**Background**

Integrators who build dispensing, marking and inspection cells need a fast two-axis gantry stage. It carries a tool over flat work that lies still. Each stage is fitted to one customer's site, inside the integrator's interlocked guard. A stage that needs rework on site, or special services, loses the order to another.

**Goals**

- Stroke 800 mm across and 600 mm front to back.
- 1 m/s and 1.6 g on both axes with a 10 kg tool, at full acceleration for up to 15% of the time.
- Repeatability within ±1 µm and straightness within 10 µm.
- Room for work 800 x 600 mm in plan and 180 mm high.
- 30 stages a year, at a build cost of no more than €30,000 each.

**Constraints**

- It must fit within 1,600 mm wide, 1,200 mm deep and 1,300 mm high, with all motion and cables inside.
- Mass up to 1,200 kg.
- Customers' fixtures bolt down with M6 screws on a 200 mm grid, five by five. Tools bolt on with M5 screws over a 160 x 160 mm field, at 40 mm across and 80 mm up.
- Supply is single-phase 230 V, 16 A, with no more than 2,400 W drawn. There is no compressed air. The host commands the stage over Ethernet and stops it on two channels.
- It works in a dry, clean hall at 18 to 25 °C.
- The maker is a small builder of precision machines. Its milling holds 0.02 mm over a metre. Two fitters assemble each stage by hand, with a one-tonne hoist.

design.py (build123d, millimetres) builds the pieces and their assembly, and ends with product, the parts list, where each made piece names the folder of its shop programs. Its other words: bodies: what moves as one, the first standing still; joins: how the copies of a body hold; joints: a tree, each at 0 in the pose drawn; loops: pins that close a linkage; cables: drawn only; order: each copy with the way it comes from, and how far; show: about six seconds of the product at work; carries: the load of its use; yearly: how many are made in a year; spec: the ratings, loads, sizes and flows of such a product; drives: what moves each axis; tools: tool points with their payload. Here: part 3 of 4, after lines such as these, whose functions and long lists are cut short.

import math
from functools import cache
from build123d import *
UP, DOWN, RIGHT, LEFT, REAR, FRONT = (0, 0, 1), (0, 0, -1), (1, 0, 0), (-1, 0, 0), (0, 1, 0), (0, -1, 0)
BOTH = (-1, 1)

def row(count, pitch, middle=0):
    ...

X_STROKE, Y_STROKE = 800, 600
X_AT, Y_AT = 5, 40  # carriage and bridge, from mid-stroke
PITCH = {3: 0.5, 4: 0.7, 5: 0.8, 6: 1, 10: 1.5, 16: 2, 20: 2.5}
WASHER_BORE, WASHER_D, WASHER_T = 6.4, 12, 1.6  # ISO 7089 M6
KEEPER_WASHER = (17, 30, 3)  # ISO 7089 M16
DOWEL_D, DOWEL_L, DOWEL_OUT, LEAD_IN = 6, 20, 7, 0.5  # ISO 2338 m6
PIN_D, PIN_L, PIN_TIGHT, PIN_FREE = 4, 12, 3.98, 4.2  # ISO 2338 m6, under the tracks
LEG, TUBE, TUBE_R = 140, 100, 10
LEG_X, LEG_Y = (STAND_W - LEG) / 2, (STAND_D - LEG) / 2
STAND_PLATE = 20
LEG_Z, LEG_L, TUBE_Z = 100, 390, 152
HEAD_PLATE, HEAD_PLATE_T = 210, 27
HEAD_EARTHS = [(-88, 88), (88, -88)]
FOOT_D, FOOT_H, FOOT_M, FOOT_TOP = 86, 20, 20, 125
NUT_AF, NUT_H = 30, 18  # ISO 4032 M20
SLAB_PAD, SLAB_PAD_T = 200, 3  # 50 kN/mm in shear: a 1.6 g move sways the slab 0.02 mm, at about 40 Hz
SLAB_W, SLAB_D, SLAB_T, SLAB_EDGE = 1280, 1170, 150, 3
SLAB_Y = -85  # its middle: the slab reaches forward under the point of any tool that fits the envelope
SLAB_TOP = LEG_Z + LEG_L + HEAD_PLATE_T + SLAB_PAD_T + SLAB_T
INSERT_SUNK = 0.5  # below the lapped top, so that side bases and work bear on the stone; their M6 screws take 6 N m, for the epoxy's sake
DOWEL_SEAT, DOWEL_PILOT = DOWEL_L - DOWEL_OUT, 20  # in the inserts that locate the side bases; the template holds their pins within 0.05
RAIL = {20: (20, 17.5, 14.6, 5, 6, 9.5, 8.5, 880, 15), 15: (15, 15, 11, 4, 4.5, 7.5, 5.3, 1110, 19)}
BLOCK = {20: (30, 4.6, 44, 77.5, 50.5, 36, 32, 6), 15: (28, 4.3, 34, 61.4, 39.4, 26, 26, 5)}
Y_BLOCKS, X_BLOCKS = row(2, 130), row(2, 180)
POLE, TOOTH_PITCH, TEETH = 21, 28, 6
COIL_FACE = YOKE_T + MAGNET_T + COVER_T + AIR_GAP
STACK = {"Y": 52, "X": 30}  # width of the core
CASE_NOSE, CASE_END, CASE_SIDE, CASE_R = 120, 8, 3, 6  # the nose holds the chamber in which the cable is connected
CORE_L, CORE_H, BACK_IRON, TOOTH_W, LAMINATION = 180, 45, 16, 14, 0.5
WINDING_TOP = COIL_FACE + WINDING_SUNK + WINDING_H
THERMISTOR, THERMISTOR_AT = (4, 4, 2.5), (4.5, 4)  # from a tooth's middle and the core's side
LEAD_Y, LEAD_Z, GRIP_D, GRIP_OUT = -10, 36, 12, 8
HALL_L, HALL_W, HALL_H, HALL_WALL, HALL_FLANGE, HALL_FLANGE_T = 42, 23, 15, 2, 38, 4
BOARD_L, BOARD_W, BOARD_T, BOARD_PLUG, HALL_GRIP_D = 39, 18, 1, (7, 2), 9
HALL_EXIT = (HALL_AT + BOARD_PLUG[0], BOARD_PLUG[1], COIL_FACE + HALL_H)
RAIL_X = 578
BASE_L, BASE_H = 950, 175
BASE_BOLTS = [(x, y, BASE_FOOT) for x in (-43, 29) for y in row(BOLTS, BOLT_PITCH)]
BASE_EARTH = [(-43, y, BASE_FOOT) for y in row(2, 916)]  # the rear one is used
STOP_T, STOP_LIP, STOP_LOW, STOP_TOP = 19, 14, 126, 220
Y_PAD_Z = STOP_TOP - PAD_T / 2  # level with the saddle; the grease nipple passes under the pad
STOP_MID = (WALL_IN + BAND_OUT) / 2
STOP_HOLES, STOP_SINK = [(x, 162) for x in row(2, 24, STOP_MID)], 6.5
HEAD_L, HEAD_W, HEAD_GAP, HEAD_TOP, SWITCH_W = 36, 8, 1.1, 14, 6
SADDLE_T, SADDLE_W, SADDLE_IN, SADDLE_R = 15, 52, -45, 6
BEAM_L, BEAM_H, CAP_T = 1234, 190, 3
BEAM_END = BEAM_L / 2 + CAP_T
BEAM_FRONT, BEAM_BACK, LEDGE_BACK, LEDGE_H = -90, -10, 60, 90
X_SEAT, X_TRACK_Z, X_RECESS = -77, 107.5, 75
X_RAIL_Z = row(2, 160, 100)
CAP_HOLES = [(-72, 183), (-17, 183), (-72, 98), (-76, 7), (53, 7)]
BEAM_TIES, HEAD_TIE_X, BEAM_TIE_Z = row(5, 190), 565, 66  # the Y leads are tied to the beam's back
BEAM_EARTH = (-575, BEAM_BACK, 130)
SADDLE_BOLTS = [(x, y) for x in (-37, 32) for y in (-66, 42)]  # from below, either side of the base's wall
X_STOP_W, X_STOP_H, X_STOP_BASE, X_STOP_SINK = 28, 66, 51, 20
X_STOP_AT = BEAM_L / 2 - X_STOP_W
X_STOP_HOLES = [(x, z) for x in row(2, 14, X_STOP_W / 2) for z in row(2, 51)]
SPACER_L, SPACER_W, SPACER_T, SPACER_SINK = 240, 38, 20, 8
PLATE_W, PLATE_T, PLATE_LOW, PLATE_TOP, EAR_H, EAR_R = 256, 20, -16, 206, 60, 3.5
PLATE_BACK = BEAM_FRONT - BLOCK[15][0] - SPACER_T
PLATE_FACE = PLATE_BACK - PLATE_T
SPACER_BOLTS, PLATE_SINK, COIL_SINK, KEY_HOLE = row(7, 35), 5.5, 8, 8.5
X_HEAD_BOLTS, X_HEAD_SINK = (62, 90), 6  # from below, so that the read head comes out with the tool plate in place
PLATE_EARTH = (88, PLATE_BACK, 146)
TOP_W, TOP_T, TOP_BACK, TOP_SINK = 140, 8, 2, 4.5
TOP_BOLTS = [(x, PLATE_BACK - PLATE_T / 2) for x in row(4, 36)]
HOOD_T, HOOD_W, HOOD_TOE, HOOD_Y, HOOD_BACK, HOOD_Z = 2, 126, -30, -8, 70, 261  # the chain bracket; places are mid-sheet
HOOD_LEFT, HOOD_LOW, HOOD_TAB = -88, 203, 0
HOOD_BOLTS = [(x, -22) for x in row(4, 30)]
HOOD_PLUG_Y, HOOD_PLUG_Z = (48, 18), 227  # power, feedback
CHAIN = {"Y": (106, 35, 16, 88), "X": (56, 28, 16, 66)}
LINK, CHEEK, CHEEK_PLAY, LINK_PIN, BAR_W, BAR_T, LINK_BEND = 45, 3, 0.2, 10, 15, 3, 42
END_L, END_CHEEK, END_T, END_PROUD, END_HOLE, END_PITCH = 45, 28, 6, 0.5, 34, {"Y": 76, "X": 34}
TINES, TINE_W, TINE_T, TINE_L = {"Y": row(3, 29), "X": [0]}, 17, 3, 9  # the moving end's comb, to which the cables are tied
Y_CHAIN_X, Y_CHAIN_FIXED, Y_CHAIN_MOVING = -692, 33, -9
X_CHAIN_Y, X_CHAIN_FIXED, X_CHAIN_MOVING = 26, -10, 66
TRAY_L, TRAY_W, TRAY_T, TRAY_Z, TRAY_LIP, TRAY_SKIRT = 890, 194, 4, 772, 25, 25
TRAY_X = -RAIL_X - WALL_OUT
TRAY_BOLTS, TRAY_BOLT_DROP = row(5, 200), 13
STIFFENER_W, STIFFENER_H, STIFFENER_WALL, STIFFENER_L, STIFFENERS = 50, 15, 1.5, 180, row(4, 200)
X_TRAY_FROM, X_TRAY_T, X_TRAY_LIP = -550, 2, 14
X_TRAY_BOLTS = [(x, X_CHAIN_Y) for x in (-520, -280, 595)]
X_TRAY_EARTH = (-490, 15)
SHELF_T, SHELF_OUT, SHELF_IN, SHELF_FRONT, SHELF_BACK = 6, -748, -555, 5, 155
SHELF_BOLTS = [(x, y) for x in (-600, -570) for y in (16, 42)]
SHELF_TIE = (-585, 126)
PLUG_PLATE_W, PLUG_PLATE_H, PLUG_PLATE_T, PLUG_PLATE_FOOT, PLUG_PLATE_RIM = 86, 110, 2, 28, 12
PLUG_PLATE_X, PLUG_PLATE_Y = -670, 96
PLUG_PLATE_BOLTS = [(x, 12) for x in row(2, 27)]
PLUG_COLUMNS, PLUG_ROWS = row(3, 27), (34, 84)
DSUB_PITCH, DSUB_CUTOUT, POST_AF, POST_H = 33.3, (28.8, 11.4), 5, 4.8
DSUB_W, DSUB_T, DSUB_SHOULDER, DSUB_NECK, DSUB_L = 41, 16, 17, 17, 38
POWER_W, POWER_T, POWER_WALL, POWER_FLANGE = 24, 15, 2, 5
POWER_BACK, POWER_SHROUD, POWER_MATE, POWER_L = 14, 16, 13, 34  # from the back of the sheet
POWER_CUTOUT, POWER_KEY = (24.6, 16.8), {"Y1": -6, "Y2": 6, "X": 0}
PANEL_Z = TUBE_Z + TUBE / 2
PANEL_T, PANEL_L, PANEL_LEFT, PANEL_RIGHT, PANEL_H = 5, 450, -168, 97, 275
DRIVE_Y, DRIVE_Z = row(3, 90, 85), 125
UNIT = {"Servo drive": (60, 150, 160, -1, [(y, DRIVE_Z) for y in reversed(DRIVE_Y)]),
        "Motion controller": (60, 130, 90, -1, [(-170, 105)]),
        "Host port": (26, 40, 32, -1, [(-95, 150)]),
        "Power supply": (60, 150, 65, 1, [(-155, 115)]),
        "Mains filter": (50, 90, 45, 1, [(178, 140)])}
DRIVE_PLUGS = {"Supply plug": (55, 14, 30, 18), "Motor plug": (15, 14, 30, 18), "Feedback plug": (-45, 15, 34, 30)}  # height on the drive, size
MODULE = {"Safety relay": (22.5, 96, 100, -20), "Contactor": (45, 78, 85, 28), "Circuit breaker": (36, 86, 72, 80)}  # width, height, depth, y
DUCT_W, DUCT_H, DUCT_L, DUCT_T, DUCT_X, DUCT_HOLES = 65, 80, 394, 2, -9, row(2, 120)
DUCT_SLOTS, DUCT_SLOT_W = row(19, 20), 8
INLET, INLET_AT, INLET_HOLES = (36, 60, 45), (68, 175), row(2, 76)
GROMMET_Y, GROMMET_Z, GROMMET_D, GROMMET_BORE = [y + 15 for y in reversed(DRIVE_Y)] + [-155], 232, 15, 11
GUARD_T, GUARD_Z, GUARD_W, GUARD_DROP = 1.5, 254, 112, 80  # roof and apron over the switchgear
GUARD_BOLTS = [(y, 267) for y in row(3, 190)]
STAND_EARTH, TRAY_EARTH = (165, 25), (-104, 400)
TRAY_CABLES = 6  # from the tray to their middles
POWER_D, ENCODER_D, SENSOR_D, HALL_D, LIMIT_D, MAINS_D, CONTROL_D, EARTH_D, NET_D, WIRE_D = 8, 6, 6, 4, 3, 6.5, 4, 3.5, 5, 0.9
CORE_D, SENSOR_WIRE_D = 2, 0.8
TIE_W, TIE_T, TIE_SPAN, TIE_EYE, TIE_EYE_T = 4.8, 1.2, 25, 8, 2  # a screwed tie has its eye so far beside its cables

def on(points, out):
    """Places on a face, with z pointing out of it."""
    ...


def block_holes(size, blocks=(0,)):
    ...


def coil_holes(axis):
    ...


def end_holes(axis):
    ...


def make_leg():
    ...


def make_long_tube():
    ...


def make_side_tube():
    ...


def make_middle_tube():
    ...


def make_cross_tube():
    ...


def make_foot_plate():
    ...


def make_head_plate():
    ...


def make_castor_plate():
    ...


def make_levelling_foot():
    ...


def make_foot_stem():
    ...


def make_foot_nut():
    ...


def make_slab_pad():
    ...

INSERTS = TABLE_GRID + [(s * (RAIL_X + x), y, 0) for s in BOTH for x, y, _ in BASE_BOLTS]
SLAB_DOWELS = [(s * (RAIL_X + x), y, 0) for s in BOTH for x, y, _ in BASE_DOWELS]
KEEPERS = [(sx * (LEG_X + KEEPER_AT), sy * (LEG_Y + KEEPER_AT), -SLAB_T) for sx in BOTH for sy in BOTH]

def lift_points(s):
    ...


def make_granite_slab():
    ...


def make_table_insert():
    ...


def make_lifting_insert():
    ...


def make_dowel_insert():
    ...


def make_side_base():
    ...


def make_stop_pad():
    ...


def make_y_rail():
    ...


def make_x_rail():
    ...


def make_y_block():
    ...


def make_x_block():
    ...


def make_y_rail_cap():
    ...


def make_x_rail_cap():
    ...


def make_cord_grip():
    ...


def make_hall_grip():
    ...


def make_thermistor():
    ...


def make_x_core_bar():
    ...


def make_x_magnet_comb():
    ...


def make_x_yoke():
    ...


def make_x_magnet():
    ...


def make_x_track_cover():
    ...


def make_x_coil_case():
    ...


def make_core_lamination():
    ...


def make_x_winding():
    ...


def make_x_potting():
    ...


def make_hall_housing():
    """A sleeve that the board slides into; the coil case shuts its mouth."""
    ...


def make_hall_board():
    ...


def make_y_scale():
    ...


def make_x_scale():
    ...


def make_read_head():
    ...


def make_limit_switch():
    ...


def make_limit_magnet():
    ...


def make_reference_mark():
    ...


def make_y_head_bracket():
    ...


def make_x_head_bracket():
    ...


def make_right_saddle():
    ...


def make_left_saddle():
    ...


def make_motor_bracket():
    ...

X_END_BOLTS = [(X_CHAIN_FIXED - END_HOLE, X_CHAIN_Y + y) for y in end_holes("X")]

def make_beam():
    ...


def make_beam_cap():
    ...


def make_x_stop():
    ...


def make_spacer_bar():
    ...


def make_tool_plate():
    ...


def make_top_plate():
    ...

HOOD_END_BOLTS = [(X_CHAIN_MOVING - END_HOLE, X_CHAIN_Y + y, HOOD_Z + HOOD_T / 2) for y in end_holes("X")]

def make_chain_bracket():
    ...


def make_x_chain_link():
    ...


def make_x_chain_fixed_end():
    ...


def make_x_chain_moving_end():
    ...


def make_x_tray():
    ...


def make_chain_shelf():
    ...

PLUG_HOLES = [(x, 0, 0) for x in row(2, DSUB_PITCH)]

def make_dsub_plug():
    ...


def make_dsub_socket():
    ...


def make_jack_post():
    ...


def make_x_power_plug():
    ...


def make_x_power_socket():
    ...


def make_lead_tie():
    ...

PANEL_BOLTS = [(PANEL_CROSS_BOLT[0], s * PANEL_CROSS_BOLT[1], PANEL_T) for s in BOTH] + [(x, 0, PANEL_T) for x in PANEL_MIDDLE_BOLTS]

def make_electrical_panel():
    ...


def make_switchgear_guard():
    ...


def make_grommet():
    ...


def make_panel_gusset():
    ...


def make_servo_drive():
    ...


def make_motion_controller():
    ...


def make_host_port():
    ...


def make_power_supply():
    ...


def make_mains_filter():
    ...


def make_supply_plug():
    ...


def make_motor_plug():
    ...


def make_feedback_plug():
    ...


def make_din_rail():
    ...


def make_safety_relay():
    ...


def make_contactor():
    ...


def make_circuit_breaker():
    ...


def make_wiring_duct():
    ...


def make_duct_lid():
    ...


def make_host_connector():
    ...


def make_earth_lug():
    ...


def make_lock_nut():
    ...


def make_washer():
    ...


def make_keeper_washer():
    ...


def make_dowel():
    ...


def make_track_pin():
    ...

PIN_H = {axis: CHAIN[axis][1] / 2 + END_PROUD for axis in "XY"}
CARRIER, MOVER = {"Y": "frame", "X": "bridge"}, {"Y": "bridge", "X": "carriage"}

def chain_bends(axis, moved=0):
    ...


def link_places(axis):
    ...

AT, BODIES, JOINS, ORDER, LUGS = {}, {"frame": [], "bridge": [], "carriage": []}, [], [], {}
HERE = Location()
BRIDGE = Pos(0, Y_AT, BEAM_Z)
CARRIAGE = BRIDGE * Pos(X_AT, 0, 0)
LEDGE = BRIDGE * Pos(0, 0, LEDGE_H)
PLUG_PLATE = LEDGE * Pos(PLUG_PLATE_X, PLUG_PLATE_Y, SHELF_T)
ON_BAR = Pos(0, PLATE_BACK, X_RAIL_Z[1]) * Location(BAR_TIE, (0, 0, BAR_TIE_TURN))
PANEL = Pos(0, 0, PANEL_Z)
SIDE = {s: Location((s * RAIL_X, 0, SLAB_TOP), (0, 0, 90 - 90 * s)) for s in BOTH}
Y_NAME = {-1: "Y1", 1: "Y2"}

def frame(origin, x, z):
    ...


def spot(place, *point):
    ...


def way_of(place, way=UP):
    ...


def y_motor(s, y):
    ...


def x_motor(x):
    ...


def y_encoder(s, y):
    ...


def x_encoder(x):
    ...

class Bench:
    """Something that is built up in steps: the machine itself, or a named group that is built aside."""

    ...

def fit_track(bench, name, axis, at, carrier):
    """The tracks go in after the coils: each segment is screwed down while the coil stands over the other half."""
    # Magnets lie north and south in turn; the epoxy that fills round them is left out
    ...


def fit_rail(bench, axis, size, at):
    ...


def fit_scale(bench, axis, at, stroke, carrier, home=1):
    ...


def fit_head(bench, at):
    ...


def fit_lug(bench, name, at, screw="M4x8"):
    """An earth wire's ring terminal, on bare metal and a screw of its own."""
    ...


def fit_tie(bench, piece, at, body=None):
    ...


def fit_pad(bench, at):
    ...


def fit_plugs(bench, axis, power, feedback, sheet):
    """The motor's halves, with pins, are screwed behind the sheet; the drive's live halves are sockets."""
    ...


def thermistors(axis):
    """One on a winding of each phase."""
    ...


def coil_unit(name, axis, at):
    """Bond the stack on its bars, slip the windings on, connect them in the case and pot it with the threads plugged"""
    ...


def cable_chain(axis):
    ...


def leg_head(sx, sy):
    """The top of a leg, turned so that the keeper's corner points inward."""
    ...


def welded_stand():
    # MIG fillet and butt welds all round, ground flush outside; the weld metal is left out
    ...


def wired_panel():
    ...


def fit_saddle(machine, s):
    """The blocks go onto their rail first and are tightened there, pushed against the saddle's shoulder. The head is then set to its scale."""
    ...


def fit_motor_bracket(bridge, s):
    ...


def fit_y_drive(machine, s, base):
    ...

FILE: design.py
def fit_carriage(bridge):
    for z in X_RAIL_Z:
        bar = Bench("lower bar" if z == X_RAIL_Z[0] else "upper bar", "carriage")
        bar.put("Spacer bar", CARRIAGE * Pos(0, PLATE_BACK, z))
        if z == X_RAIL_Z[0]:
            bar.put("X head bracket", CARRIAGE)
            bar.screws("M4x40", CARRIAGE, [(x, PLATE_BACK + SPACER_T / 2, z - SPACER_W / 2 + X_HEAD_SINK) for x in X_HEAD_BOLTS], DOWN)
            fit_head(bar, x_encoder(X_AT))
        for x in X_BLOCKS:
            at = CARRIAGE * frame((x, BEAM_FRONT, z), (x, 0, 0), FRONT)
            bridge.put("X block", at, way_of(at, RIGHT), 600, "carriage")
        bridge.fit(bar, FRONT)
        bridge.screws("M4x16", CARRIAGE, [(x, PLATE_BACK + SPACER_SINK, z + dz) for x, dz in block_holes(15, X_BLOCKS)], FRONT, "carriage")
    tool = Bench("tool plate", "carriage")
    tool.put("Tool plate", CARRIAGE)
    fit_lug(tool, "tool plate", CARRIAGE * frame(PLATE_EARTH, UP, REAR))
    tool.fit(coil_unit("X", "X", x_motor(X_AT)), REAR)
    tool.screws("M5x25", CARRIAGE, [(x, PLATE_FACE + COIL_SINK, X_TRACK_Z + z) for x, z in coil_holes("X")], FRONT)
    bridge.fit(tool, FRONT)
    bridge.screws("M5x25", CARRIAGE, [(x, PLATE_FACE + PLATE_SINK, z) for x in SPACER_BOLTS for z in X_RAIL_Z], FRONT, "carriage")
    fit_tie(bridge, "Lead tie", CARRIAGE * ON_BAR, "carriage")


def fit_cable_ways(bridge):
    bridge.put("X tray", LEDGE, travel=20)
    bridge.screws("M4x8", LEDGE, [(x, y, X_TRAY_T) for x, y in X_TRAY_BOLTS], UP, kind="Button")
    fit_lug(bridge, "beam", BRIDGE * frame(BEAM_EARTH, DOWN, REAR))
    fit_lug(bridge, "X tray", LEDGE * Location((*X_TRAY_EARTH, X_TRAY_T), (0, 0, -90)), "M4x10")
    bridge.fit(cable_chain("X"), UP, 200)
    bridge.screws("M4x16", LEDGE, [(x, y, X_TRAY_T + END_T) for x, y in X_END_BOLTS], UP)
    bridge.put("Top plate", CARRIAGE * Pos(0, 0, PLATE_TOP), FRONT, 170, "carriage")
    bridge.screws("M4x12", CARRIAGE, [(x, y, PLATE_TOP + TOP_T - TOP_SINK) for x, y in TOP_BOLTS], UP, "carriage")
    hood = Bench("chain bracket", "carriage")
    hood.put("Chain bracket", CARRIAGE)
    fit_plugs(hood, "X", *[CARRIAGE * frame((HOOD_LEFT, y, HOOD_PLUG_Z), DOWN, RIGHT) for y in HOOD_PLUG_Y], HOOD_T)
    bridge.fit(hood, UP)
    bridge.screws("M4x10", CARRIAGE, [(x, y, PLATE_TOP + TOP_T + HOOD_T) for x, y in HOOD_BOLTS], UP, "carriage")
    bridge.screws("M4x16", CARRIAGE, HOOD_END_BOLTS, UP, "carriage", "Button")
    bridge.put_all("Lock nut", [CARRIAGE * Pos(0, 0, -HOOD_T - END_T) * at for at in on(HOOD_END_BOLTS, DOWN)], 30, "carriage")
    bridge.put("Chain shelf", LEDGE)
    bridge.screws("M4x16", LEDGE, [(x, y, SHELF_T) for x, y in SHELF_BOLTS], UP)
    bridge.put("Plug plate", PLUG_PLATE)
    bridge.screws("M4x8", PLUG_PLATE, [(x, y, PLUG_PLATE_T) for x, y in PLUG_PLATE_BOLTS], UP)
    for axis, x in zip(POWER_KEY, PLUG_COLUMNS):
        fit_plugs(bridge, axis, *[PLUG_PLATE * frame((x, 0, z), UP, FRONT) for z in PLUG_ROWS], PLUG_PLATE_T)
    fit_tie(bridge, "Shelf tie", LEDGE * Pos(*SHELF_TIE, SHELF_T))
    for piece, places in (("Lead tie", BEAM_TIES), ("Head tie", row(2, 2 * HEAD_TIE_X))):
        for x in places:
            fit_tie(bridge, piece, BRIDGE * frame((x, LEDGE_BACK, BEAM_TIE_Z), RIGHT, REAR))


def built_bridge():
    bridge = Bench("bridge", "bridge")
    beam = bridge.put("Beam", BRIDGE)
    for z in X_RAIL_Z:
        fit_rail(bridge, "X", 15, BRIDGE * frame((0, BEAM_FRONT, z), RIGHT, FRONT))
    fit_scale(bridge, "X", x_encoder(0), X_STROKE, beam)
    fit_carriage(bridge)
    fit_track(bridge, "X", "X", x_motor(0), beam)
    for s in BOTH:
        fit_motor_bracket(bridge, s)
        stop, at = Bench(f"X stop {'right' if s > 0 else 'left'}", "bridge"), BRIDGE * Location((s * X_STOP_AT, X_SEAT, X_TRACK_Z), (0, 90 - 90 * s, 0))
        stop.put("X stop", at)
        fit_pad(stop, at * frame((0, PLATE_BACK - PLATE_T / 2 - X_SEAT, 0), UP, LEFT))
        bridge.fit(stop, FRONT)
        bridge.screws("M5x40", at, [(x, X_STOP_SINK - X_STOP_BASE, z) for x, z in X_STOP_HOLES], FRONT)
        bridge.put("Beam cap", BRIDGE * Pos(s * (BEAM_END - CAP_T / 2), 0, 0), (s, 0, 0))
        bridge.screws("M4x10", BRIDGE, [(s * BEAM_END, y, z) for y, z in CAP_HOLES], (s, 0, 0))
    fit_cable_ways(bridge)
    return bridge


def built_slab():
    granite, top = Bench("granite", "frame"), Pos(0, 0, SLAB_TOP)
    slab = granite.put("Granite slab", top, join=("rests", *[f"Slab pad-{k + 1}" for k in range(4)]))
    sunk = top * Pos(0, 0, -INSERT_SUNK)
    granite.put_all("Table insert", [sunk * Pos(*p) for p in INSERTS], join=("glue", slab))
    for k, p in enumerate(SLAB_DOWELS):
        pin, at = Bench(f"base dowel {k + 1}", "frame"), sunk * Pos(*p)
        insert = pin.put("Dowel insert", at, join=("glue", slab))
        pin.put("Dowel", at * Pos(0, 0, -DOWEL_SEAT), join=("press", insert))
        granite.fit(pin, UP)
    for s in BOTH:
        granite.put_all("Lifting insert", [top * at for at in on(lift_points(s), (s, 0, 0))], 80, join=("glue", slab))
    granite.put_all("Lifting insert", [top * at for at in on(KEEPERS, DOWN)], 80, join=("glue", slab))
    return granite


def build_machine():
    machine = Bench(None, "frame")
    machine.fit(welded_stand(), UP)
    for k, (sx, sy) in enumerate(CORNERS):
        foot, at = Bench(f"foot {k + 1}", "frame"), Pos(sx * LEG_X, sy * LEG_Y, 0)
        foot.put("Levelling foot", at)
        foot.put("Foot stem", at)
        foot.put("Foot nut", at * Pos(0, 0, LEG_Z - STAND_PLATE - NUT_H), travel=80)
        machine.fit(foot, DOWN)
        machine.put("Slab pad", leg_head(sx, sy) * Pos(0, 0, HEAD_PLATE_T), join=("glue", f"Head plate-{k + 1}"))
    machine.fit(wired_panel(), UP, 350)
    machine.screws("M6x12", PANEL, PANEL_BOLTS, UP)
    fit_lug(machine, "stand", PANEL * Location((*STAND_EARTH, 0), (0, 0, 90)))
    inside = PANEL * Pos(PANEL_LEFT + PANEL_T, 0, 0)
    machine.put("Switchgear guard", inside, RIGHT)
    machine.screws("M4x6", inside, [(GUARD_T, y, z) for y, z in GUARD_BOLTS], RIGHT, kind="Button")
    machine.fit(built_slab(), UP)
    under = Pos(0, 0, SLAB_TOP - SLAB_PAD_T - HEAD_PLATE_T)
    for (sx, sy), at in zip(CORNERS, on(KEEPERS, DOWN)):
        machine.put("Keeper washer", under * at, travel=20)
        machine.reached_from((0, -sy * LEG, 0), (sx * 2 * LEG, 0, 0))
    machine.screws("M16x60", under * Pos(0, 0, -KEEPER_WASHER[2]), KEEPERS, DOWN)
    bases = {}
    for s in BOTH:  # the left base is the datum; the right one is clocked parallel to it, about its close dowel, before its bolts are tightened
        bases[s] = machine.put("Side base", SIDE[s])
        machine.put_all("Washer", [SIDE[s] * Pos(*p) for p in BASE_BOLTS], 20)
        machine.screws("M6x35", SIDE[s] * Pos(0, 0, WASHER_T), BASE_BOLTS, UP)
        fit_lug(machine, f"{Y_NAME[s]} base", Pos(spot(SIDE[s], *BASE_EARTH[s > 0])))
        fit_lug(machine, f"to {Y_NAME[s]} base", frame(spot(leg_head(s, 1), *HEAD_EARTHS[s < 0]), LEFT, DOWN))
        fit_rail(machine, "Y", 20, SIDE[s] * frame((0, 0, BASE_H), REAR, UP))
        fit_scale(machine, "Y", y_encoder(s, 0), Y_STROKE, bases[s], -s)
        fit_saddle(machine, s)
    machine.fit(built_bridge(), UP, 200)
    for s in BOTH:  # squared, and bolted while the coils are still out
        for side, way_in in ((-1, (0, BASE_L, 0)), (1, (s * SADDLE_W, 0, 0))):
            machine.screws("M6x25", BRIDGE, [(s * (RAIL_X + x), y, -SADDLE_T) for x, y in SADDLE_BOLTS if x * side > 0], DOWN, "bridge", then=way_in)
    for s in BOTH:
        fit_y_drive(machine, s, bases[s])
    for s, end in CORNERS:
        stop, at = Bench(f"{Y_NAME[s]} stop {'rear' if s == end else 'front'}", "frame"), SIDE[s] * Pos(0, end * BASE_L / 2, 0)
        stop.put("Y stop" if end > 0 else "Y stop mirrored", at)
        fit_pad(stop, at * frame((STOP_MID, -end * STOP_LIP, Y_PAD_Z), RIGHT, (0, -end, 0)))
        machine.fit(stop, (0, s * end, 0))
        machine.screws("M6x25", at, [(x, end * (STOP_T - STOP_SINK), z) for x, z in STOP_HOLES], (0, end, 0))
    tray, at = Bench("Y tray", "frame"), Pos(TRAY_X, 0, TRAY_Z)
    sheet = tray.put("Y tray", at)
    for y in STIFFENERS:  # MIG stitch welds
        tray.put("Tray stiffener", at * Pos(STIFFENER_L / 2 - TRAY_W, y, -TRAY_T - STIFFENER_H / 2), DOWN, join=("weld", sheet))
    fit_lug(tray, "tray", at * frame((*TRAY_EARTH, -TRAY_T), LEFT, DOWN), "M4x5")
    machine.fit(tray, LEFT)
    machine.screws("M5x12", at, [(-TRAY_T, y, -TRAY_BOLT_DROP) for y in TRAY_BOLTS], LEFT)
    machine.fit(cable_chain("Y"), FRONT, 600)
    machine.screws("M4x10", HERE, [(Y_CHAIN_X + x, Y_CHAIN_FIXED + END_HOLE, TRAY_Z + END_T) for x in end_holes("Y")], UP)
    machine.screws("M4x12", LEDGE, [(Y_CHAIN_X + x, Y_CHAIN_MOVING + END_HOLE, SHELF_T + END_T) for x in end_holes("Y")], UP, "bridge")


CORNERS = [(sx, sy) for sx in BOTH for sy in BOTH]
build_machine()


# ---- Cables
CABLES = []
LEADS = {"power": POWER_D, "hall": HALL_D, "encoder": ENCODER_D, "limit": LIMIT_D}
ENTRY = {"power": 0, "hall": 5, "encoder": -0.5, "limit": -5.5}  # where each lead enters its hood
LANE = {"power": 20.8, "hall": 14.7, "encoder": 9.6, "limit": 5, "earth": 1.8}  # where it lies in a tie
LAY = 9  # from cable to cable in a bundle
BUNDLE_Y, BUNDLE = 478, [(-398, 237), (-470, 255), (-532, 312), (-584, 378), (-640, 468), (-678, 570), (-697, 660), (-706, TRAY_Z + TRAY_CABLES)]


def run(body, at, d, *corners):
    """Points and directions along straight runs that are joined by bends of four diameters' radius, or of less where room is short."""
    p = [spot(at, *corner) for corner in corners]
    legs = [b - a for a, b in zip(p, p[1:])]
    ways = [leg.normalized() for leg in legs]
    wanted = [0] + [max(4 * d * math.tan(math.radians(a.get_angle(b)) / 2), min(12, 3 * d)) for a, b in zip(ways, ways[1:])] + [0]
    room = [(leg.length - d / 4) / max(a + b, leg.length - d / 4) for leg, a, b in zip(legs, wanted, wanted[1:])]
    points = [(p[0], ways[0])]
    for k in range(1, len(legs)):
        reach = wanted[k] * min(room[k - 1], room[k])
        points += [(p[k] - ways[k - 1] * reach, ways[k - 1]), (p[k] + ways[k] * reach, ways[k])]
    return [[body, [round(v, 2) for v in point], [round(v, 3) for v in way]] for point, way in points + [(p[-1], ways[-1])]]


def seen_from(place, point):
    return tuple(spot(place.inverse(), *point))


def through_chain(axis, lane):
    return [[f"{axis} link {k + 1}", list(spot(at, LINK / 2, lane, 0)), way_of(at, RIGHT)] for k, at in enumerate(link_places(axis))]


def cable(d, *runs, finish="black rubber"):
    CABLES.append({"d": d, "finish": finish, "through": [point for points in runs for point in points]})


def drive_terminal(k, plug, dz=0):
    z, _, _, deep = DRIVE_PLUGS[plug]
    return tuple(spot(AT["Servo drive"][k], 0, z + dz, UNIT["Servo drive"][2] + deep))


def lay_harness():
    """Three cables from each drive, and the bridge's earth: out at the rear, up to the tray and through the Y chain."""
    on_tray, in_chain, on_shelf = TRAY_Z + TRAY_CABLES, TRAY_Z + PIN_H["Y"], LEDGE_H + SHELF_T + PIN_H["Y"]

    def lay(d, k, j, lane, start, end):
        x, back, low_x, low_z = Y_CHAIN_X + lane, BUNDLE_Y - k * LAY, BUNDLE[0][0] - k * LAY, BUNDLE[0][1] + j * LAY
        rise = []
        for (ax, az), (bx, bz), (cx, cz) in zip(BUNDLE, BUNDLE[1:], BUNDLE[2:]):
            across = Vector(cz - az, ax - cx).normalized() * j * LAY
            rise.append((bx + across.X, back, bz + across.Y))
        cable(d, run("frame", HERE, d, *start, (low_x, 280, low_z), (low_x, back, low_z), *rise, (x, back, on_tray), (x, 365, on_tray), (x, 155, on_tray),
                     (x, 100, in_chain), (x, Y_CHAIN_FIXED + 20, in_chain)),
              through_chain("Y", lane), run("bridge", BRIDGE, d, (x, Y_CHAIN_MOVING + 14, on_shelf), (x, Y_CHAIN_MOVING + 32 + 5 * (d == ENCODER_D), on_shelf), *end))

    for k, (tine, column) in enumerate(zip(TINES["Y"], PLUG_COLUMNS)):
        for j, d, plug, dz, lane in ((-1, ENCODER_D, "Feedback plug", 4, -9.4), (0, POWER_D, "Motor plug", 0, -2.2), (1, SENSOR_D, "Feedback plug", -4, 9.4)):
            (x, y, z), out = drive_terminal(k, plug, -dz), -408 - 24 * k
            tip = PLUG_PLATE_Y - (PLUG_PLATE_T / 2 + POST_H + DSUB_L if j else POWER_L - PLUG_PLATE_T / 2)
            end = [(PLUG_PLATE_X + column, tip - ahead, LEDGE_H + SHELF_T + PLUG_ROWS[j != 0] + dz) for ahead in (22 if j else 16, 0)]
            lay(d, k - 1, j, tine + lane, [(x, y, z), (out, y, z), (out, y + 55, BUNDLE[0][1] + j * LAY)], end)
    (x, y, z), lug = LUGS["to bridge"], seen_from(BRIDGE, LUGS["beam"])
    lay(EARTH_D, -0.5, 0.5, TINES["Y"][-1] + 4.1, [(x, y, z), (x, y, z - 20)], [(-630, 23, on_shelf), (lug[0] - 18, *lug[1:]), lug])
    ties = Bench(None, "frame")
    for (ax, az), (bx, bz), (cx, cz) in zip(BUNDLE[1:], BUNDLE[2:], BUNDLE[3:]):
        ties.put("Bundle tie", frame((bx, BUNDLE_Y, bz), FRONT, (cx - ax, 0, cz - az)), in_place="tied")
    for y in row(3, 85, 260):
        ties.put("Y tray tie", frame((Y_CHAIN_X, y, TRAY_Z + TRAY_CABLES), RIGHT, FRONT), in_place="tied", join=("glue", "Y tray-1"))
    for x in row(2, 170, -285):
        ties.put("X tray tie", LEDGE * frame((x, X_CHAIN_Y, X_TRAY_T + TRAY_CABLES), REAR, RIGHT), body="bridge", in_place="tied", join=("glue", "X tray-1"))
    for axis, side in (("Y", 1), ("X", -1)):
        for y in TINES[axis]:
            at = AT[f"{axis} chain moving end"][0] * frame((CHAIN[axis][1] / 2 + 1 - TINE_L / 2, y, side * TINE_T / 2), REAR, (-side, 0, 0))
            ties.put("Chain tie", at, body=MOVER[axis], in_place="tied")


JACKET_END = (CASE_NOSE - CASE_END - 2, LEAD_Y, LEAD_Z)


def lead_end(lead, motor, encoder, way):
    """Where a lead ends: in the coil's chamber, at the Hall board's socket, the read head or the limit switch."""
    if lead == "power":
        return spot(motor, *JACKET_END)
    if lead == "hall":
        return spot(motor, *HALL_EXIT[:2], COIL_FACE + HALL_WALL + BOARD_T)
    return spot(encoder, way * HEAD_L / 2, (HEAD_W + SWITCH_W) / 2 * (lead == "limit"), 8)


def behind_plugs(k, lead):
    """From the back of a column of the plug plate to the tie on the shelf."""
    x, shelf, power = PLUG_PLATE_X + PLUG_COLUMNS[k], LEDGE_H + SHELF_T, lead == "power"
    tip, z = PLUG_PLATE_Y + PLUG_PLATE_T / 2 + (POWER_BACK if power else DSUB_L), shelf + PLUG_ROWS[not power] + ENTRY[lead]
    tied = (SHELF_TIE[1] + TIE_EYE + LANE[lead], shelf + TIE_T + (k + 0.5) * (POWER_D + 0.4))
    return [(x, tip, z), (x, tip + 29, z), (SHELF_TIE[0] - (16 if power else 22), *tied)], tied


def lay_y_leads(s):
    """To a Y coil and head. The Y2 leads lie open along the beam's back, so they come off with their plugs on"""
    flat = LEDGE_BACK + TIE_T
    for lead, d in LEADS.items():
        way, tied = behind_plugs(s > 0, lead)
        x, y, z = seen_from(BRIDGE, lead_end(lead, y_motor(s, Y_AT), y_encoder(s, Y_AT), -s))
        along = (flat + POWER_D / 2 + 0.2, BEAM_TIE_Z - TIE_EYE - LANE[lead])
        if s > 0:
            way += [(LANE[lead] - 505, *tied), (LANE[lead] - 440, *along), (440 - LANE[lead], *along)]
        if lead in ("power", "hall"):
            drop = (x, y + 52) if lead == "power" else (s * 505, y)
            way += [(*drop, -20) if s > 0 else (drop[0] + 10, *tied), (*drop, z)]
        else:
            inner = 4.6 * (lead == "limit")
            back, high, side = flat + ENCODER_D / 2 + 0.2, BEAM_TIE_Z - TIE_EYE - ENCODER_D / 2 - 0.1 - inner, s * (BEAM_L / 2 - 3 - inner)
            way += [(-528 - inner, *tied)] * (s < 0) + [(s * (520 + inner), back, high), (side, back, high), (side, back, -22 - inner), (x, 22, z)]
        cable(d, run("bridge", BRIDGE, d, *way, (x, y, z)))


def lay_x_leads():
    """Through the X chain to the carriage's plugs, and from them in an arch to the tie on the upper bar; the earth passes the plugs by."""
    on_tray, low, top = LEDGE_H + X_TRAY_T + TRAY_CABLES, LEDGE_H + X_TRAY_T + PIN_H["X"], HOOD_Z - HOOD_T / 2 - PIN_H["X"]
    for n, (lead, d) in enumerate((LEADS | {"earth": EARTH_D}).items()):
        def carried(*corners):
            return run("carriage", CARRIAGE, d, *corners)

        def on_bar(along, above=0):
            return tuple(spot(ON_BAR, along, TIE_EYE + LANE[lead], TIE_T + POWER_D / 2 + 0.2 + above))

        lane = LANE[lead] - TIE_SPAN / 2
        y = X_CHAIN_Y + lane
        tray = [(-400, y, on_tray), (-175, y, on_tray), (-115, y, low), (X_CHAIN_FIXED - 20, y, low)]
        comb = [(X_CHAIN_MOVING - 6, y, top), (8, y, top)]
        arch = carried((-70, -42 - 5 * n, 262 - 3 * n), (-10, -52 - 5 * n, 260 - 4 * n)) + carried(on_bar(-52, 33 - 3 * n), on_bar(-15), on_bar(0))[:-1]
        if lead == "earth":
            first, last = seen_from(BRIDGE, LUGS["X tray"]), seen_from(CARRIAGE, LUGS["tool plate"])
            cable(d, run("bridge", BRIDGE, d, first, (first[0] + 20, *first[1:]), *tray), through_chain("X", lane),
                  carried(*comb, (-30, y, 254), (-76, y, 254), (-76, -60, 249), (-45, -66, 246)), arch[1:], carried(on_bar(0), on_bar(18), (last[0] + 20, *last[1:]), last))
            continue
        (way, tied), power = behind_plugs(2, lead), lead == "power"
        plug = (HOOD_PLUG_Y[not power], HOOD_PLUG_Z + ENTRY[lead])
        live, dead = (POWER_L, -POWER_BACK) if power else (HOOD_T + POST_H + DSUB_L, -DSUB_L)
        sheet = HOOD_LEFT - HOOD_T / 2
        cable(d, run("bridge", BRIDGE, d, *way, (lane - 490, *tied), (lane - 450, y, low + 8), *tray), through_chain("X", lane), carried(*comb, (-28, *plug), (sheet + live, *plug)))
        out = -168 if power else -186 + 4 * n
        spare = [(-124, -36, 254), (-126, -39, 222), (-180, -42, 222), (-178, -46, 254)] * (lead == "limit")
        x, y, z = seen_from(CARRIAGE, lead_end(lead, x_motor(X_AT), x_encoder(X_AT), 1))
        drop = {"power": [on_bar(41), (162, y, z)], "hall": [on_bar(34), (x, -128, z)],
                "encoder": [on_bar(28), (138, -123, 90), (136, y, z)], "limit": [on_bar(21), (132, -126, 90), (126, y, z)]}[lead]
        cable(d, carried((sheet + dead, *plug), (out, *plug), (out, -24 - 3 * n, 256 - 3 * n), *spare, (-116, -34 - 5 * n, 261 - 2 * n)), arch, carried(on_bar(0), *drop, (x, y, z)))

def wire_coils(name, axis, at):
    """Windings 1 and 4, 2 and 5, 3 and 6 lie in series as phases U, V and W from a star point. The motor cable's cores fan out in the
    chamber: three are soldered to the phases, one goes to the case's earth lug, and a pair to the thermistors, in series"""
    teeth, over = row(TEETH, TOOTH_PITCH), WINDING_TOP + 9

    def wire(d, finish, *corners):
        cable(d, run(MOVER[axis], at, d, *corners), finish=finish)

    def link(a, b, y):
        wire(WIRE_D, "copper", (a, y, WINDING_TOP), (a, y, over), (b, y, over), (b, y, WINDING_TOP))

    def into_jacket(x, dy, dz):
        return [(along, LEAD_Y + dy, LEAD_Z + dz) for along in (x, JACKET_END[0])]

    for k, place in enumerate(((0, 2), (-2, 0.7), (-1.5, -1.5))):
        y, x = STACK[axis] / 2 + 2 * (k + 1), CORE_L / 2 + 5 + 2 * (2 - k)
        link(teeth[k], teeth[k + 3], y)
        if k:
            link(teeth[0], teeth[k], -y)
        side = -STACK[axis] / 2 - 2 - (k > 0)
        wire(CORE_D, "black plastic", (teeth[k + 3], side, WINDING_TOP), (teeth[k + 3], side, over + 1.5 - 2 * k), (x, side, over + 1.5 - 2 * k), *into_jacket(x, *place))
    x, y, z = seen_from(at, LUGS[name])
    wire(CORE_D, "yellow plastic", (x, y, z), (x, LEAD_Y + 1, z), *into_jacket(x, 1, -2))
    beads = [(x, y + 1, z + THERMISTOR[2] / 2) for x, y, z in thermistors(axis)]
    (first, y, z), last, half, x = beads[0], beads[-1][0], THERMISTOR[0] / 2, JACKET_END[0] - 5
    for a, b in zip(beads, beads[1:]):
        wire(SENSOR_WIRE_D, "white plastic", (a[0] + half, y, z), (b[0] - half, y, z))
    wire(SENSOR_WIRE_D, "white plastic", (last + half, y, z), (x, y, z), *into_jacket(x, 2.5, 0))
    wire(SENSOR_WIRE_D, "white plastic", (first, y, z + THERMISTOR[2] / 2), (first, y, z + 5), (x, y, z + 5), *into_jacket(x, 2.5, 1))


def wire_panel():
    """Supply, stop circuit and fieldbus"""
    def terminal(name, end, across=0, k=0, out=0):
        """On the top (1) or the underside (-1) of a unit."""
        size = UNIT.get(name) or MODULE[name]
        return tuple(spot(AT[name][k], across, end * size[1] / 2, size[2] * 0.6 + out))

    def wire(d, finish, *corners):
        cable(d, run("frame", HERE, d, *corners), finish=finish + " plastic")

    def bridge_over(d, finish, a, b, level):
        wire(d, finish, a, (*a[:2], PANEL_Z + level), (*b[:2], PANEL_Z + level), b)

    inlet, face = INLET_AT[0] - INLET[0] / 2, PANEL_LEFT - UNIT["Servo drive"][2]
    for name, slot, z, finish in (("Circuit breaker", DUCT_SLOTS[-2], 24, "black"), ("Safety relay", DUCT_SLOTS[-1], 33, "grey")):
        x, y, top = terminal(name, -1)
        wire(MAINS_D, finish, *[(a, b, PANEL_Z + z) for a, b in ((inlet, slot), (DUCT_X, slot), (DUCT_X, y), (x, y))], (x, y, top))
    bridge_over(MAINS_D, "black", terminal("Circuit breaker", 1), terminal("Mains filter", 1), 218)
    bridge_over(MAINS_D, "black", terminal("Mains filter", -1, -12), terminal("Contactor", -1, 10), 65)
    bridge_over(MAINS_D, "black", terminal("Mains filter", 1, 21), terminal("Power supply", 1, -22), 247)
    bridge_over(CONTROL_D, "red", terminal("Power supply", 1, 18), terminal("Safety relay", 1, -9), 225)
    bridge_over(CONTROL_D, "red", terminal("Power supply", 1), terminal("Motion controller", 1, -15), GROMMET_Z)
    bridge_over(NET_D, "blue", terminal("Host port", 1), terminal("Motion controller", 1, -24), 205)
    bridge_over(CONTROL_D, "red", terminal("Safety relay", -1, 7), terminal("Contactor", -1, 0), 75)
    for k, y in enumerate(GROMMET_Y[:3]):  # each drive's mains and STO leads share a grommet
        (x, middle, z), mains, control = drive_terminal(k, "Supply plug"), PANEL_Z + GROMMET_Z - 2, PANEL_Z + GROMMET_Z + 3.3
        a, b = terminal("Contactor", 1, 12 - 15 * k, out=8 - 8 * k), terminal("Safety relay", 1, -4, out=18 - 6 * k)
        c = terminal("Servo drive", 1, middle - y - 10, k)
        wire(MAINS_D, "black", a, *dict.fromkeys([(*a[:2], mains), (a[0], y, mains)]), (face + 40, y, mains), (x - 30, middle, mains), (x - 30, middle, z), (x, middle, z))
        wire(CONTROL_D, "grey", b, (*b[:2], control), (b[0], y, control), (PANEL_LEFT - 25, y, control), (*c[:2], control), c)
    for a, b in zip(DRIVE_Y, DRIVE_Y[1:]):
        for d, finish, z in ((NET_D, "blue", PANEL_Z + DRIVE_Z - 15), (EARTH_D, "yellow", PANEL_Z + DRIVE_Z - 68)):
            wire(d, finish, (face, a + 20, z), (face - 45, a + 20, z), (face - 45, b - 20, z), (face, b - 20, z))
    x, y, z = spot(AT["Motion controller"][0], 0, -45, UNIT["Motion controller"][2])
    last, level = DRIVE_Y[-1] + 20, PANEL_Z + DRIVE_Z - 15
    wire(NET_D, "blue", (x, y, z), (x - 50, y, z), (-405, -130, PANEL_Z + 12), (-440, -20, PANEL_Z + 12), (-425, 80, PANEL_Z + 50), (-385, last, level), (face, last, level))
    supply, to_stand, to_drives, to_tray, stand, tray = [tuple(LUGS[name]) for name in ("supply", "to stand", "to drives", "to tray", "stand", "tray")]
    x, y, z = supply
    wire(EARTH_D, "yellow", (x, INLET_AT[1] - INLET[1] / 2, z + 14), (x, y + 44, z + 14), (x, y + 14, z), supply)
    x, y, z = to_stand[0], stand[1], to_stand[2]
    wire(EARTH_D, "yellow", to_stand, (x, y, z), (PANEL_RIGHT + 10, y, z), (stand[0] - 14, *stand[1:]), stand)
    (x, y, z), first, level = to_drives, DRIVE_Y[0] - 20, PANEL_Z + DRIVE_Z - 68
    wire(EARTH_D, "yellow", to_drives, (x, y, z + 27), (face - 45, y, z + 27), (face - 45, first, level), (face, first, level))
    rise = [(x + LAY / 2, BUNDLE_Y - LAY / 2, z + LAY / 4) for x, z in BUNDLE[:-1]]
    wire(EARTH_D, "black", to_tray, (*to_tray[:2], rise[0][2]), (rise[0][0], 300, rise[0][2]), *rise, (tray[0], rise[0][1], tray[2]), tray)
    for name in Y_NAME.values():  # from the rear legs round the slab to the side bases
        a, b = LUGS[f"to {name} base"], LUGS[f"{name} base"]
        wire(EARTH_D, "yellow", a, *[(end.X, SLAB_Y + SLAB_D / 2 + EARTH_D, end.Z) for end in (a, b)], b)


lay_harness()
lay_y_leads(-1)
lay_y_leads(1)
lay_x_leads()
wire_coils("Y1", "Y", y_motor(-1, Y_AT))
wire_coils("Y2", "Y", y_motor(1, Y_AT))
wire_coils("X", "X", x_motor(X_AT))
wire_panel()


# ---- Motion
def chain_joints(axis):
    bodies = [CARRIER[axis]] + [f"{axis} link {k + 1}" for k in range(CHAIN[axis][2])]
    return [{"name": f"{axis} chain {k + 1}", "type": "hinge", "on": bodies[k], "moves": bodies[k + 1], "at": list(at.position), "axis": way_of(at, FRONT),
             "range": [round(-bend - 0.5, 1), round(LINK_BEND - bend, 1)], "limp": True} for k, (at, bend) in enumerate(zip(link_places(axis), chain_bends(axis)))]


def work_cycle(stations, step=12.5, speed=450):
    show = []
    for (x0, y0), (x1, y1) in zip([(X_AT, Y_AT)] + stations, stations + [(X_AT, Y_AT)]):
        count, seconds = math.ceil(max(abs(x1 - x0), abs(y1 - y0)) / step), math.hypot(x1 - x0, y1 - y0) / speed
        for k in range(1, count + 1):
            move = {"X": round(x0 + (x1 - x0) * k / count - X_AT, 1), "Y": round(y0 + (y1 - y0) * k / count - Y_AT, 1)}
            for axis in "XY":
                move |= {f"{axis} chain {n + 1}": round(b - a, 3) for n, (a, b) in enumerate(zip(chain_bends(axis), chain_bends(axis, move[axis])))}
            share = (math.acos(1 - 2 * k / count) - math.acos(1 - 2 * (k - 1) / count)) / math.pi
            show.append({"move": move, "seconds": round(seconds * share, 3), "steady": True})
    return show


# ---- Pieces
def made(material, finish, *names):
    return {name: {"folder": name.lower().replace(" ", "_"), "material": material, "finish": finish} for name in names}


def bought(name, material, finish, grams, threads=()):
    return {"bought": name, "material": material, "finish": finish, "grams": grams} | ({"threads": threads} if threads else {})


def threads(m, points, into, deep):
    return [{"male": False, "d": m, "pitch": PITCH[m], "from": list(p), "to": list(Vector(p) + Vector(into) * deep)} for p in points]


def block_threads(size):
    return threads(RAIL[size][3], [(x, y, BLOCK[size][0]) for x, y in block_holes(size)], DOWN, BLOCK[size][7])


Y_GUIDE = "profile rail and carriage 20, standard, preloaded, 880 long, 17.8 kN"
X_GUIDE = "profile rail and carriage 15, standard, preloaded, 1110 long, 11.4 kN"
Y_CHAIN = "cable chain 106 x 35, pitch 45, 16 links with end links"
X_CHAIN = "cable chain 56 x 28, pitch 45, 16 links with end links"
FOOT = "levelling foot M20 x 105, base 86, rubber pad, 1500 kg"
DRIVE = "EtherCAT servo drive 230 V 750 W, 5 A, 15 A peak, with STO, braking resistor and plugs"
DUCT = "slotted wiring duct 65 x 80 with lid"
POWER = "motor connector 600 V 15 A, touch-proof, 3 poles, leading earth and a separated signal pair"
BLACK, PAINT = "#23262d anodised", "#2b3444 paint"

PIECES = {
    **made("mild steel S235", PAINT, "Leg", "Long tube", "Side tube", "Middle tube", "Cross tube", "Foot plate", "Head plate", "Castor plate"),
    **made("rubber NR", "black rubber", "Slab pad"),
    **made("stainless steel 303", "stainless steel", "Table insert", "Lifting insert", "Dowel insert"),
    **made("aluminium 6061-T6", BLACK, "Side base", "Y stop", "Y stop mirrored", "Left saddle", "Motor bracket", "Y coil case", "X coil case",
           "Y head bracket", "X head bracket", "X stop", "Spacer bar", "Tool plate", "Top plate", "Chain shelf", "Beam cap"),
    **made("aluminium 7075-T6", BLACK, "Right saddle"),  # its leaves are springs
    **made("aluminium 6063-T6", BLACK, "Beam"),
    **made("aluminium 5052-H32", BLACK, "Gap shim"),
    **made("TPU", "#e6d3a0 plastic", "Stop pad"),  # cast polyurethane, 85 Shore A
    **made("mild steel S235", "nickel", "Y yoke", "X yoke"),
    **made("mild steel S235", "steel", "Y core bar", "X core bar"),
    **made("stainless steel 304", "stainless steel", "Y track cover", "X track cover", "Y magnet comb", "X magnet comb", "Electrical panel", "Panel gusset", "Switchgear guard"),
    **made("electrical steel M400-50A", "steel", "Core lamination"),
    **made("steel DC01", "black paint", "X tray"),
    **made("structural steel S355", "black paint", "Y tray", "Plug plate", "Chain bracket"),
    **made("mild steel S235", "black paint", "Tray stiffener"),
    **made("PA12", "black plastic", "Hall housing"),
    **made("FR4", "green plastic", "Hall board"),
    "Granite slab": bought("granite surface plate 1280 x 1170 x 150, grade 00, cored for inserts", "granite", "#69727f plastic", 672000),
    "Levelling foot": bought(FOOT, "steel", "black paint", 600),
    "Foot stem": bought(FOOT, "steel", "zinc steel", 340, [{"male": True, "d": FOOT_M, "pitch": PITCH[FOOT_M], "from": [0, 0, FOOT_H + NUT_H], "to": [0, 0, FOOT_TOP]}]),
    "Foot nut": {"bought": "ISO4032 M20"},
    "Y rail": bought(Y_GUIDE, "bearing steel", "ground steel", 1945),
    "Y block": bought(Y_GUIDE, "bearing steel", "ground steel", 300, block_threads(20)),
    "X rail": bought(X_GUIDE, "bearing steel", "ground steel", 1610),
    "X block": bought(X_GUIDE, "bearing steel", "ground steel", 180, block_threads(15)),
    "Y rail cap": bought("rail hole cap C5", "acetal (POM)", "white plastic", 0.1),
    "X rail cap": bought("rail hole cap C4", "acetal (POM)", "white plastic", 0.1),
    "Y magnet": bought("block magnet NdFeB N48H 50 x 16 x 5", "NdFeB", "nickel", 30),
    "X magnet": bought("block magnet NdFeB N42H 28 x 16 x 5", "NdFeB", "nickel", 17),
    "Y winding": bought("coil of enamelled copper wire 0.9, class H, 168 turns on slot liner", "copper", "copper", 148),
    "X winding": bought("coil of enamelled copper wire 0.9, class H, 168 turns on slot liner", "copper", "copper", 106),
    "Thermistor": bought("PTC thermistor 130 C, DIN 44081, reinforced insulation", "epoxy resin", "white plastic", 0.2),
    "Y potting": bought("epoxy potting resin, heat conducting, 150 ml", "epoxy resin", "black plastic", 240),
    "X potting": bought("epoxy potting resin, heat conducting, 125 ml", "epoxy resin", "black plastic", 200),
    "Y scale": bought("steel tape scale 6 wide, 20 um pitch, self-adhesive, 700 long", "stainless steel", "stainless steel", 10),
    "X scale": bought("steel tape scale 6 wide, 20 um pitch, self-adhesive, 885 long", "stainless steel", "stainless steel", 12),
    "Read head": bought("optical linear encoder read head 5 V 1 W, 0.1 um, with reference mark", "aluminium", "black paint", 12),
    "Limit switch": bought("twin magnetic limit sensor 5 V, north and south outputs", "aluminium", "aluminium", 6),
    "Limit magnet": bought("limit magnet 14 x 5 x 1.5, self-adhesive", "NdFeB", "nickel", 1),
    "Reference mark": bought("reference mark magnet 15 x 5 x 1.5, self-adhesive", "NdFeB", "nickel", 1),
    "Y chain link": bought(Y_CHAIN, "PA6-GF30", "#26292f plastic", 36),
    "Y chain fixed end": bought(Y_CHAIN, "PA6-GF30", "#26292f plastic", 40),
    "Y chain moving end": bought(Y_CHAIN, "PA6-GF30", "#26292f plastic", 40),
    "X chain link": bought(X_CHAIN, "PA6-GF30", "#26292f plastic", 24),
    "X chain fixed end": bought(X_CHAIN, "PA6-GF30", "#26292f plastic", 28),
    "X chain moving end": bought(X_CHAIN, "PA6-GF30", "#26292f plastic", 30),
    "Dsub plug": bought("D-sub plug, shell A, 26 poles, for 5 V signals, in metal hood", "zinc", "light grey paint", 45, threads(3, PLUG_HOLES, UP, 8)),
    "Dsub socket": bought("D-sub socket, shell A, 26 poles, for 5 V signals, in metal hood", "zinc", "light grey paint", 45),
    "Jack post": bought("D-sub jack post M3, 4.8 high", "brass", "nickel", 1.1,
                        threads(3, [(0, 0, POST_H)], DOWN, 4) + [{"male": True, "d": 3, "pitch": PITCH[3], "from": [0, 0, 0], "to": [0, 0, -8]}]),
    **{f"{axis} power plug": bought(f"{POWER}, panel plug, coding {code}", "PA6", "black plastic", 12, threads(3, PLUG_HOLES, DOWN, POWER_FLANGE)) for axis, code in zip(POWER_KEY, "ABC")},
    **{f"{axis} power socket": bought(f"{POWER}, cable socket, coding {code}", "PA6", "black plastic", 12) for axis, code in zip(POWER_KEY, "ABC")},
    "Grommet": bought("rubber grommet for a 15 hole in a 5 wall", "rubber", "black rubber", 2),
    "Cord grip": bought("strain relief grommet for an 8 cable in a 12 hole", "rubber", "black rubber", 2),
    "Hall grip": bought("strain relief grommet for a 4 cable in a 9 hole", "rubber", "black rubber", 0.7),
    "Chain tie": bought("cable tie 4.8 x 120, nylon", "PA6", "black plastic", 0.7),
    "Shelf tie": bought("cable tie 4.8 x 200, nylon, with screw eye", "PA6", "black plastic", 1),
    "Lead tie": bought("cable tie 4.8 x 150, nylon, with screw eye", "PA6", "black plastic", 0.7),
    "Head tie": bought("cable tie 4.8 x 100, nylon, with screw eye", "PA6", "black plastic", 0.5),
    "Bundle tie": bought("cable tie 4.8 x 200, nylon", "PA6", "black plastic", 1),
    "X tray tie": bought("cable tie 4.8 x 120, nylon, with self-adhesive mount", "PA6", "black plastic", 1.2),
    "Y tray tie": bought("cable tie 4.8 x 250, nylon, with self-adhesive mount", "PA6", "black plastic", 1.5),
    "Servo drive": bought(DRIVE, "aluminium", "light grey plastic", 1300),
    "Supply plug": bought(DRIVE, "PA6", "light grey plastic", 10),
    "Motor plug": bought(DRIVE, "PA6", "#2f7d6d plastic", 10),
    "Feedback plug": bought(DRIVE, "zinc", "grey plastic", 30),
    "Motion controller": bought("EtherCAT motion controller 24 V 10 W, with gantry control and Ethernet", "aluminium", "aluminium", 600),
    "Host port": bought("shielded RJ45 Ethernet socket in surface housing", "zinc", "grey paint", 60),
    "Power supply": bought("enclosed power supply 230 V to 24 V 100 W", "aluminium", "aluminium", 600),
    "Mains filter": bought("mains filter 250 V 16 A, finger-safe terminals", "steel", "zinc steel", 350),
    "DIN rail": bought("DIN rail 35 x 7.5, 220 long", "steel", "zinc steel", 70),
    "Safety relay": bought("two-channel safety relay 24 V 2 W, with delayed contacts and monitored reset", "PA6", "yellow plastic", 200),
    "Contactor": bought("contactor 230 V 18 A, coil 24 V 5 W, finger-safe terminals", "PA6", "grey plastic", 480),
    "Circuit breaker": bought("two-pole circuit breaker and isolator 230 V C16, finger-safe terminals", "PA6", "white plastic", 240),
    "Wiring duct": bought(DUCT, "PVC", "grey plastic", 190),
    "Duct lid": bought(DUCT, "PVC", "grey plastic", 90),
    "Host connector": bought("industrial connector, 10 poles and earth, 250 V 16 A, in surface housing", "aluminium", "grey paint", 180),
    "Earth lug": bought("ring terminal M4 for 2.5 mm2", "copper", "tin", 1.5),
    "Lock nut": {"bought": "ISO10511 M4"},
    "Washer": {"bought": "ISO7089 M6", "finish": "stainless steel"},
    "Keeper washer": {"bought": "ISO7089 M16", "finish": "stainless steel"},
    "Dowel": {"bought": f"ISO2338 {DOWEL_D}x{DOWEL_L}"},
    "Track pin": {"bought": f"ISO2338 {PIN_D}x{PIN_L}"},
    **{name: {"bought": "ISO4762 " + name.split()[-1], "finish": "stainless steel"} for name in AT if name.startswith("Cap screw")},
    **{name: {"bought": "ISO7380 " + name.split()[-1], "finish": "stainless steel"} for name in AT if name.startswith("Button screw")},
}

if __name__ == "__main__":
    assembly = Compound(children=[
        AT["Middle tube"][0] * make_middle_tube(),  # Middle tube-1
        *[at * piece for piece in [make_cross_tube()] for at in AT["Cross tube"]],  # Cross tube
        *[at * piece for piece in [make_long_tube()] for at in AT["Long tube"]],  # Long tube
        *[at * piece for piece in [make_side_tube()] for at in AT["Side tube"]],  # Side tube
        *[at * piece for piece in [make_leg()] for at in AT["Leg"]],  # Leg
        *[at * piece for piece in [make_foot_plate()] for at in AT["Foot plate"]],  # Foot plate
        *[at * piece for piece in [make_head_plate()] for at in AT["Head plate"]],  # Head plate
        *[at * piece for piece in [make_castor_plate()] for at in AT["Castor plate"]],  # Castor plate
        *[at * piece for piece in [make_levelling_foot()] for at in AT["Levelling foot"]],  # Levelling foot
        *[at * piece for piece in [make_foot_stem()] for at in AT["Foot stem"]],  # Foot stem
        *[at * piece for piece in [make_foot_nut()] for at in AT["Foot nut"]],  # Foot nut
        *[at * piece for piece in [make_slab_pad()] for at in AT["Slab pad"]],  # Slab pad
        AT["Electrical panel"][0] * make_electrical_panel(),  # Electrical panel-1
        *[at * piece for piece in [make_panel_gusset()] for at in AT["Panel gusset"]],  # Panel gusset
        *[at * piece for piece in [make_servo_drive()] for at in AT["Servo drive"]],  # Servo drive
        *[at * piece for piece in [make_supply_plug()] for at in AT["Supply plug"]],  # Supply plug
        *[at * piece for piece in [make_motor_plug()] for at in AT["Motor plug"]],  # Motor plug
        *[at * piece for piece in [make_feedback_plug()] for at in AT["Feedback plug"]],  # Feedback plug
        AT["Motion controller"][0] * make_motion_controller(),  # Motion controller-1
        AT["Host port"][0] * make_host_port(),  # Host port-1
        AT["Power supply"][0] * make_power_supply(),  # Power supply-1
        AT["Mains filter"][0] * make_mains_filter(),  # Mains filter-1
        AT["DIN rail"][0] * make_din_rail(),  # DIN rail-1
        AT["Circuit breaker"][0] * make_circuit_breaker(),  # Circuit breaker-1
        AT["Contactor"][0] * make_contactor(),  # Contactor-1
        AT["Safety relay"][0] * make_safety_relay(),  # Safety relay-1
        AT["Wiring duct"][0] * make_wiring_duct(),  # Wiring duct-1
        AT["Duct lid"][0] * make_duct_lid(),  # Duct lid-1
        AT["Host connector"][0] * make_host_connector(),  # Host connector-1
        *[at * piece for piece in [make_grommet()] for at in AT["Grommet"]],  # Grommet
        *[at * piece for piece in [make_earth_lug()] for at in AT["Earth lug"]],  # Earth lug
        AT["Switchgear guard"][0] * make_switchgear_guard(),  # Switchgear guard-1
        AT["Granite slab"][0] * make_granite_slab(),  # Granite slab-1
        *[at * piece for piece in [make_table_insert()] for at in AT["Table insert"]],  # Table insert
        *[at * piece for piece in [make_dowel_insert()] for at in AT["Dowel insert"]],  # Dowel insert
        *[at * piece for piece in [make_lifting_insert()] for at in AT["Lifting insert"]],  # Lifting insert
        *[at * piece for piece in [make_keeper_washer()] for at in AT["Keeper washer"]],  # Keeper washer
        *[at * piece for piece in [make_side_base()] for at in AT["Side base"]],  # Side base
        *[at * piece for piece in [make_washer()] for at in AT["Washer"]],  # Washer
        *[at * piece for piece in [make_y_rail()] for at in AT["Y rail"]],  # Y rail
        *[at * piece for piece in [make_y_rail_cap()] for at in AT["Y rail cap"]],  # Y rail cap
        *[at * piece for piece in [make_y_scale()] for at in AT["Y scale"]],  # Y scale
        *[at * piece for piece in [make_limit_magnet()] for at in AT["Limit magnet"]],  # Limit magnet
        *[at * piece for piece in [make_reference_mark()] for at in AT["Reference mark"]],  # Reference mark
        *[at * piece for piece in [make_y_block()] for at in AT["Y block"]],  # Y block
        AT["Left saddle"][0] * make_left_saddle(),  # Left saddle-1
        *[at * piece for piece in [make_dowel()] for at in AT["Dowel"]],  # Dowel
        *[at * piece for piece in [make_y_head_bracket()] for at in AT["Y head bracket"]],  # Y head bracket
        *[at * piece for piece in [make_read_head()] for at in AT["Read head"]],  # Read head
        *[at * piece for piece in [make_limit_switch()] for at in AT["Limit switch"]],  # Limit switch
        AT["Right saddle"][0] * make_right_saddle(),  # Right saddle-1
        AT["Beam"][0] * make_beam(),  # Beam-1
        *[at * piece for piece in [make_x_rail()] for at in AT["X rail"]],  # X rail
        *[at * piece for piece in [make_x_rail_cap()] for at in AT["X rail cap"]],  # X rail cap
        AT["X scale"][0] * make_x_scale(),  # X scale-1
        *[at * piece for piece in [make_spacer_bar()] for at in AT["Spacer bar"]],  # Spacer bar
        AT["X head bracket"][0] * make_x_head_bracket(),  # X head bracket-1
        *[at * piece for piece in [make_x_block()] for at in AT["X block"]],  # X block
        AT["Tool plate"][0] * make_tool_plate(),  # Tool plate-1
        *[at * piece for piece in [make_core_lamination()] for at in AT["Core lamination"]],  # Core lamination
        *[at * piece for piece in [make_x_core_bar()] for at in AT["X core bar"]],  # X core bar
        *[at * piece for piece in [make_x_winding()] for at in AT["X winding"]],  # X winding
        *[at * piece for piece in [make_thermistor()] for at in AT["Thermistor"]],  # Thermistor
        AT["X coil case"][0] * make_x_coil_case(),  # X coil case-1
        *[at * piece for piece in [make_cord_grip()] for at in AT["Cord grip"]],  # Cord grip
        AT["X potting"][0] * make_x_potting(),  # X potting-1
        *[at * piece for piece in [make_hall_housing()] for at in AT["Hall housing"]],  # Hall housing
        *[at * piece for piece in [make_hall_board()] for at in AT["Hall board"]],  # Hall board
        *[at * piece for piece in [make_hall_grip()] for at in AT["Hall grip"]],  # Hall grip
        *[at * piece for piece in [make_lead_tie()] for at in AT["Lead tie"]],  # Lead tie
        *[at * piece for piece in [make_x_yoke()] for at in AT["X yoke"]],  # X yoke
        *[at * piece for piece in [make_x_magnet_comb()] for at in AT["X magnet comb"]],  # X magnet comb
        *[at * piece for piece in [make_x_magnet()] for at in AT["X magnet"]],  # X magnet
        *[at * piece for piece in [make_x_track_cover()] for at in AT["X track cover"]],  # X track cover
        *[at * piece for piece in [make_track_pin()] for at in AT["Track pin"]],  # Track pin
        *[at * piece for piece in [make_motor_bracket()] for at in AT["Motor bracket"]],  # Motor bracket
        *[at * piece for piece in [make_x_stop()] for at in AT["X stop"]],  # X stop
        *[at * piece for piece in [make_stop_pad()] for at in AT["Stop pad"]],  # Stop pad
        *[at * piece for piece in [make_beam_cap()] for at in AT["Beam cap"]],  # Beam cap
        AT["X tray"][0] * make_x_tray(),  # X tray-1
        AT["X chain fixed end"][0] * make_x_chain_fixed_end(),  # X chain fixed end-1
        *[at * piece for piece in [make_x_chain_link()] for at in AT["X chain link"]],  # X chain link
        AT["X chain moving end"][0] * make_x_chain_moving_end(),  # X chain moving end-1
        AT["Top plate"][0] * make_top_plate(),  # Top plate-1
        AT["Chain bracket"][0] * make_chain_bracket(),  # Chain bracket-1
        *[at * piece for piece in [make_x_power_plug()] for at in AT["X power plug"]],  # X power plug
        *[at * piece for piece in [make_x_power_socket()] for at in AT["X power socket"]],  # X power socket
        *[at * piece for piece in [make_dsub_plug()] for at in AT["Dsub plug"]],  # Dsub plug
        *[at * piece for piece in [make_jack_post()] for at in AT["Jack post"]],  # Jack post
        *[at * piece for piece in [make_dsub_socket()] for at in AT["Dsub socket"]],  # Dsub socket
        *[at * piece for piece in [make_lock_nut()] for at in AT["Lock nut"]],  # Lock nut
        AT["Chain shelf"][0] * make_chain_shelf(),  # Chain shelf-1
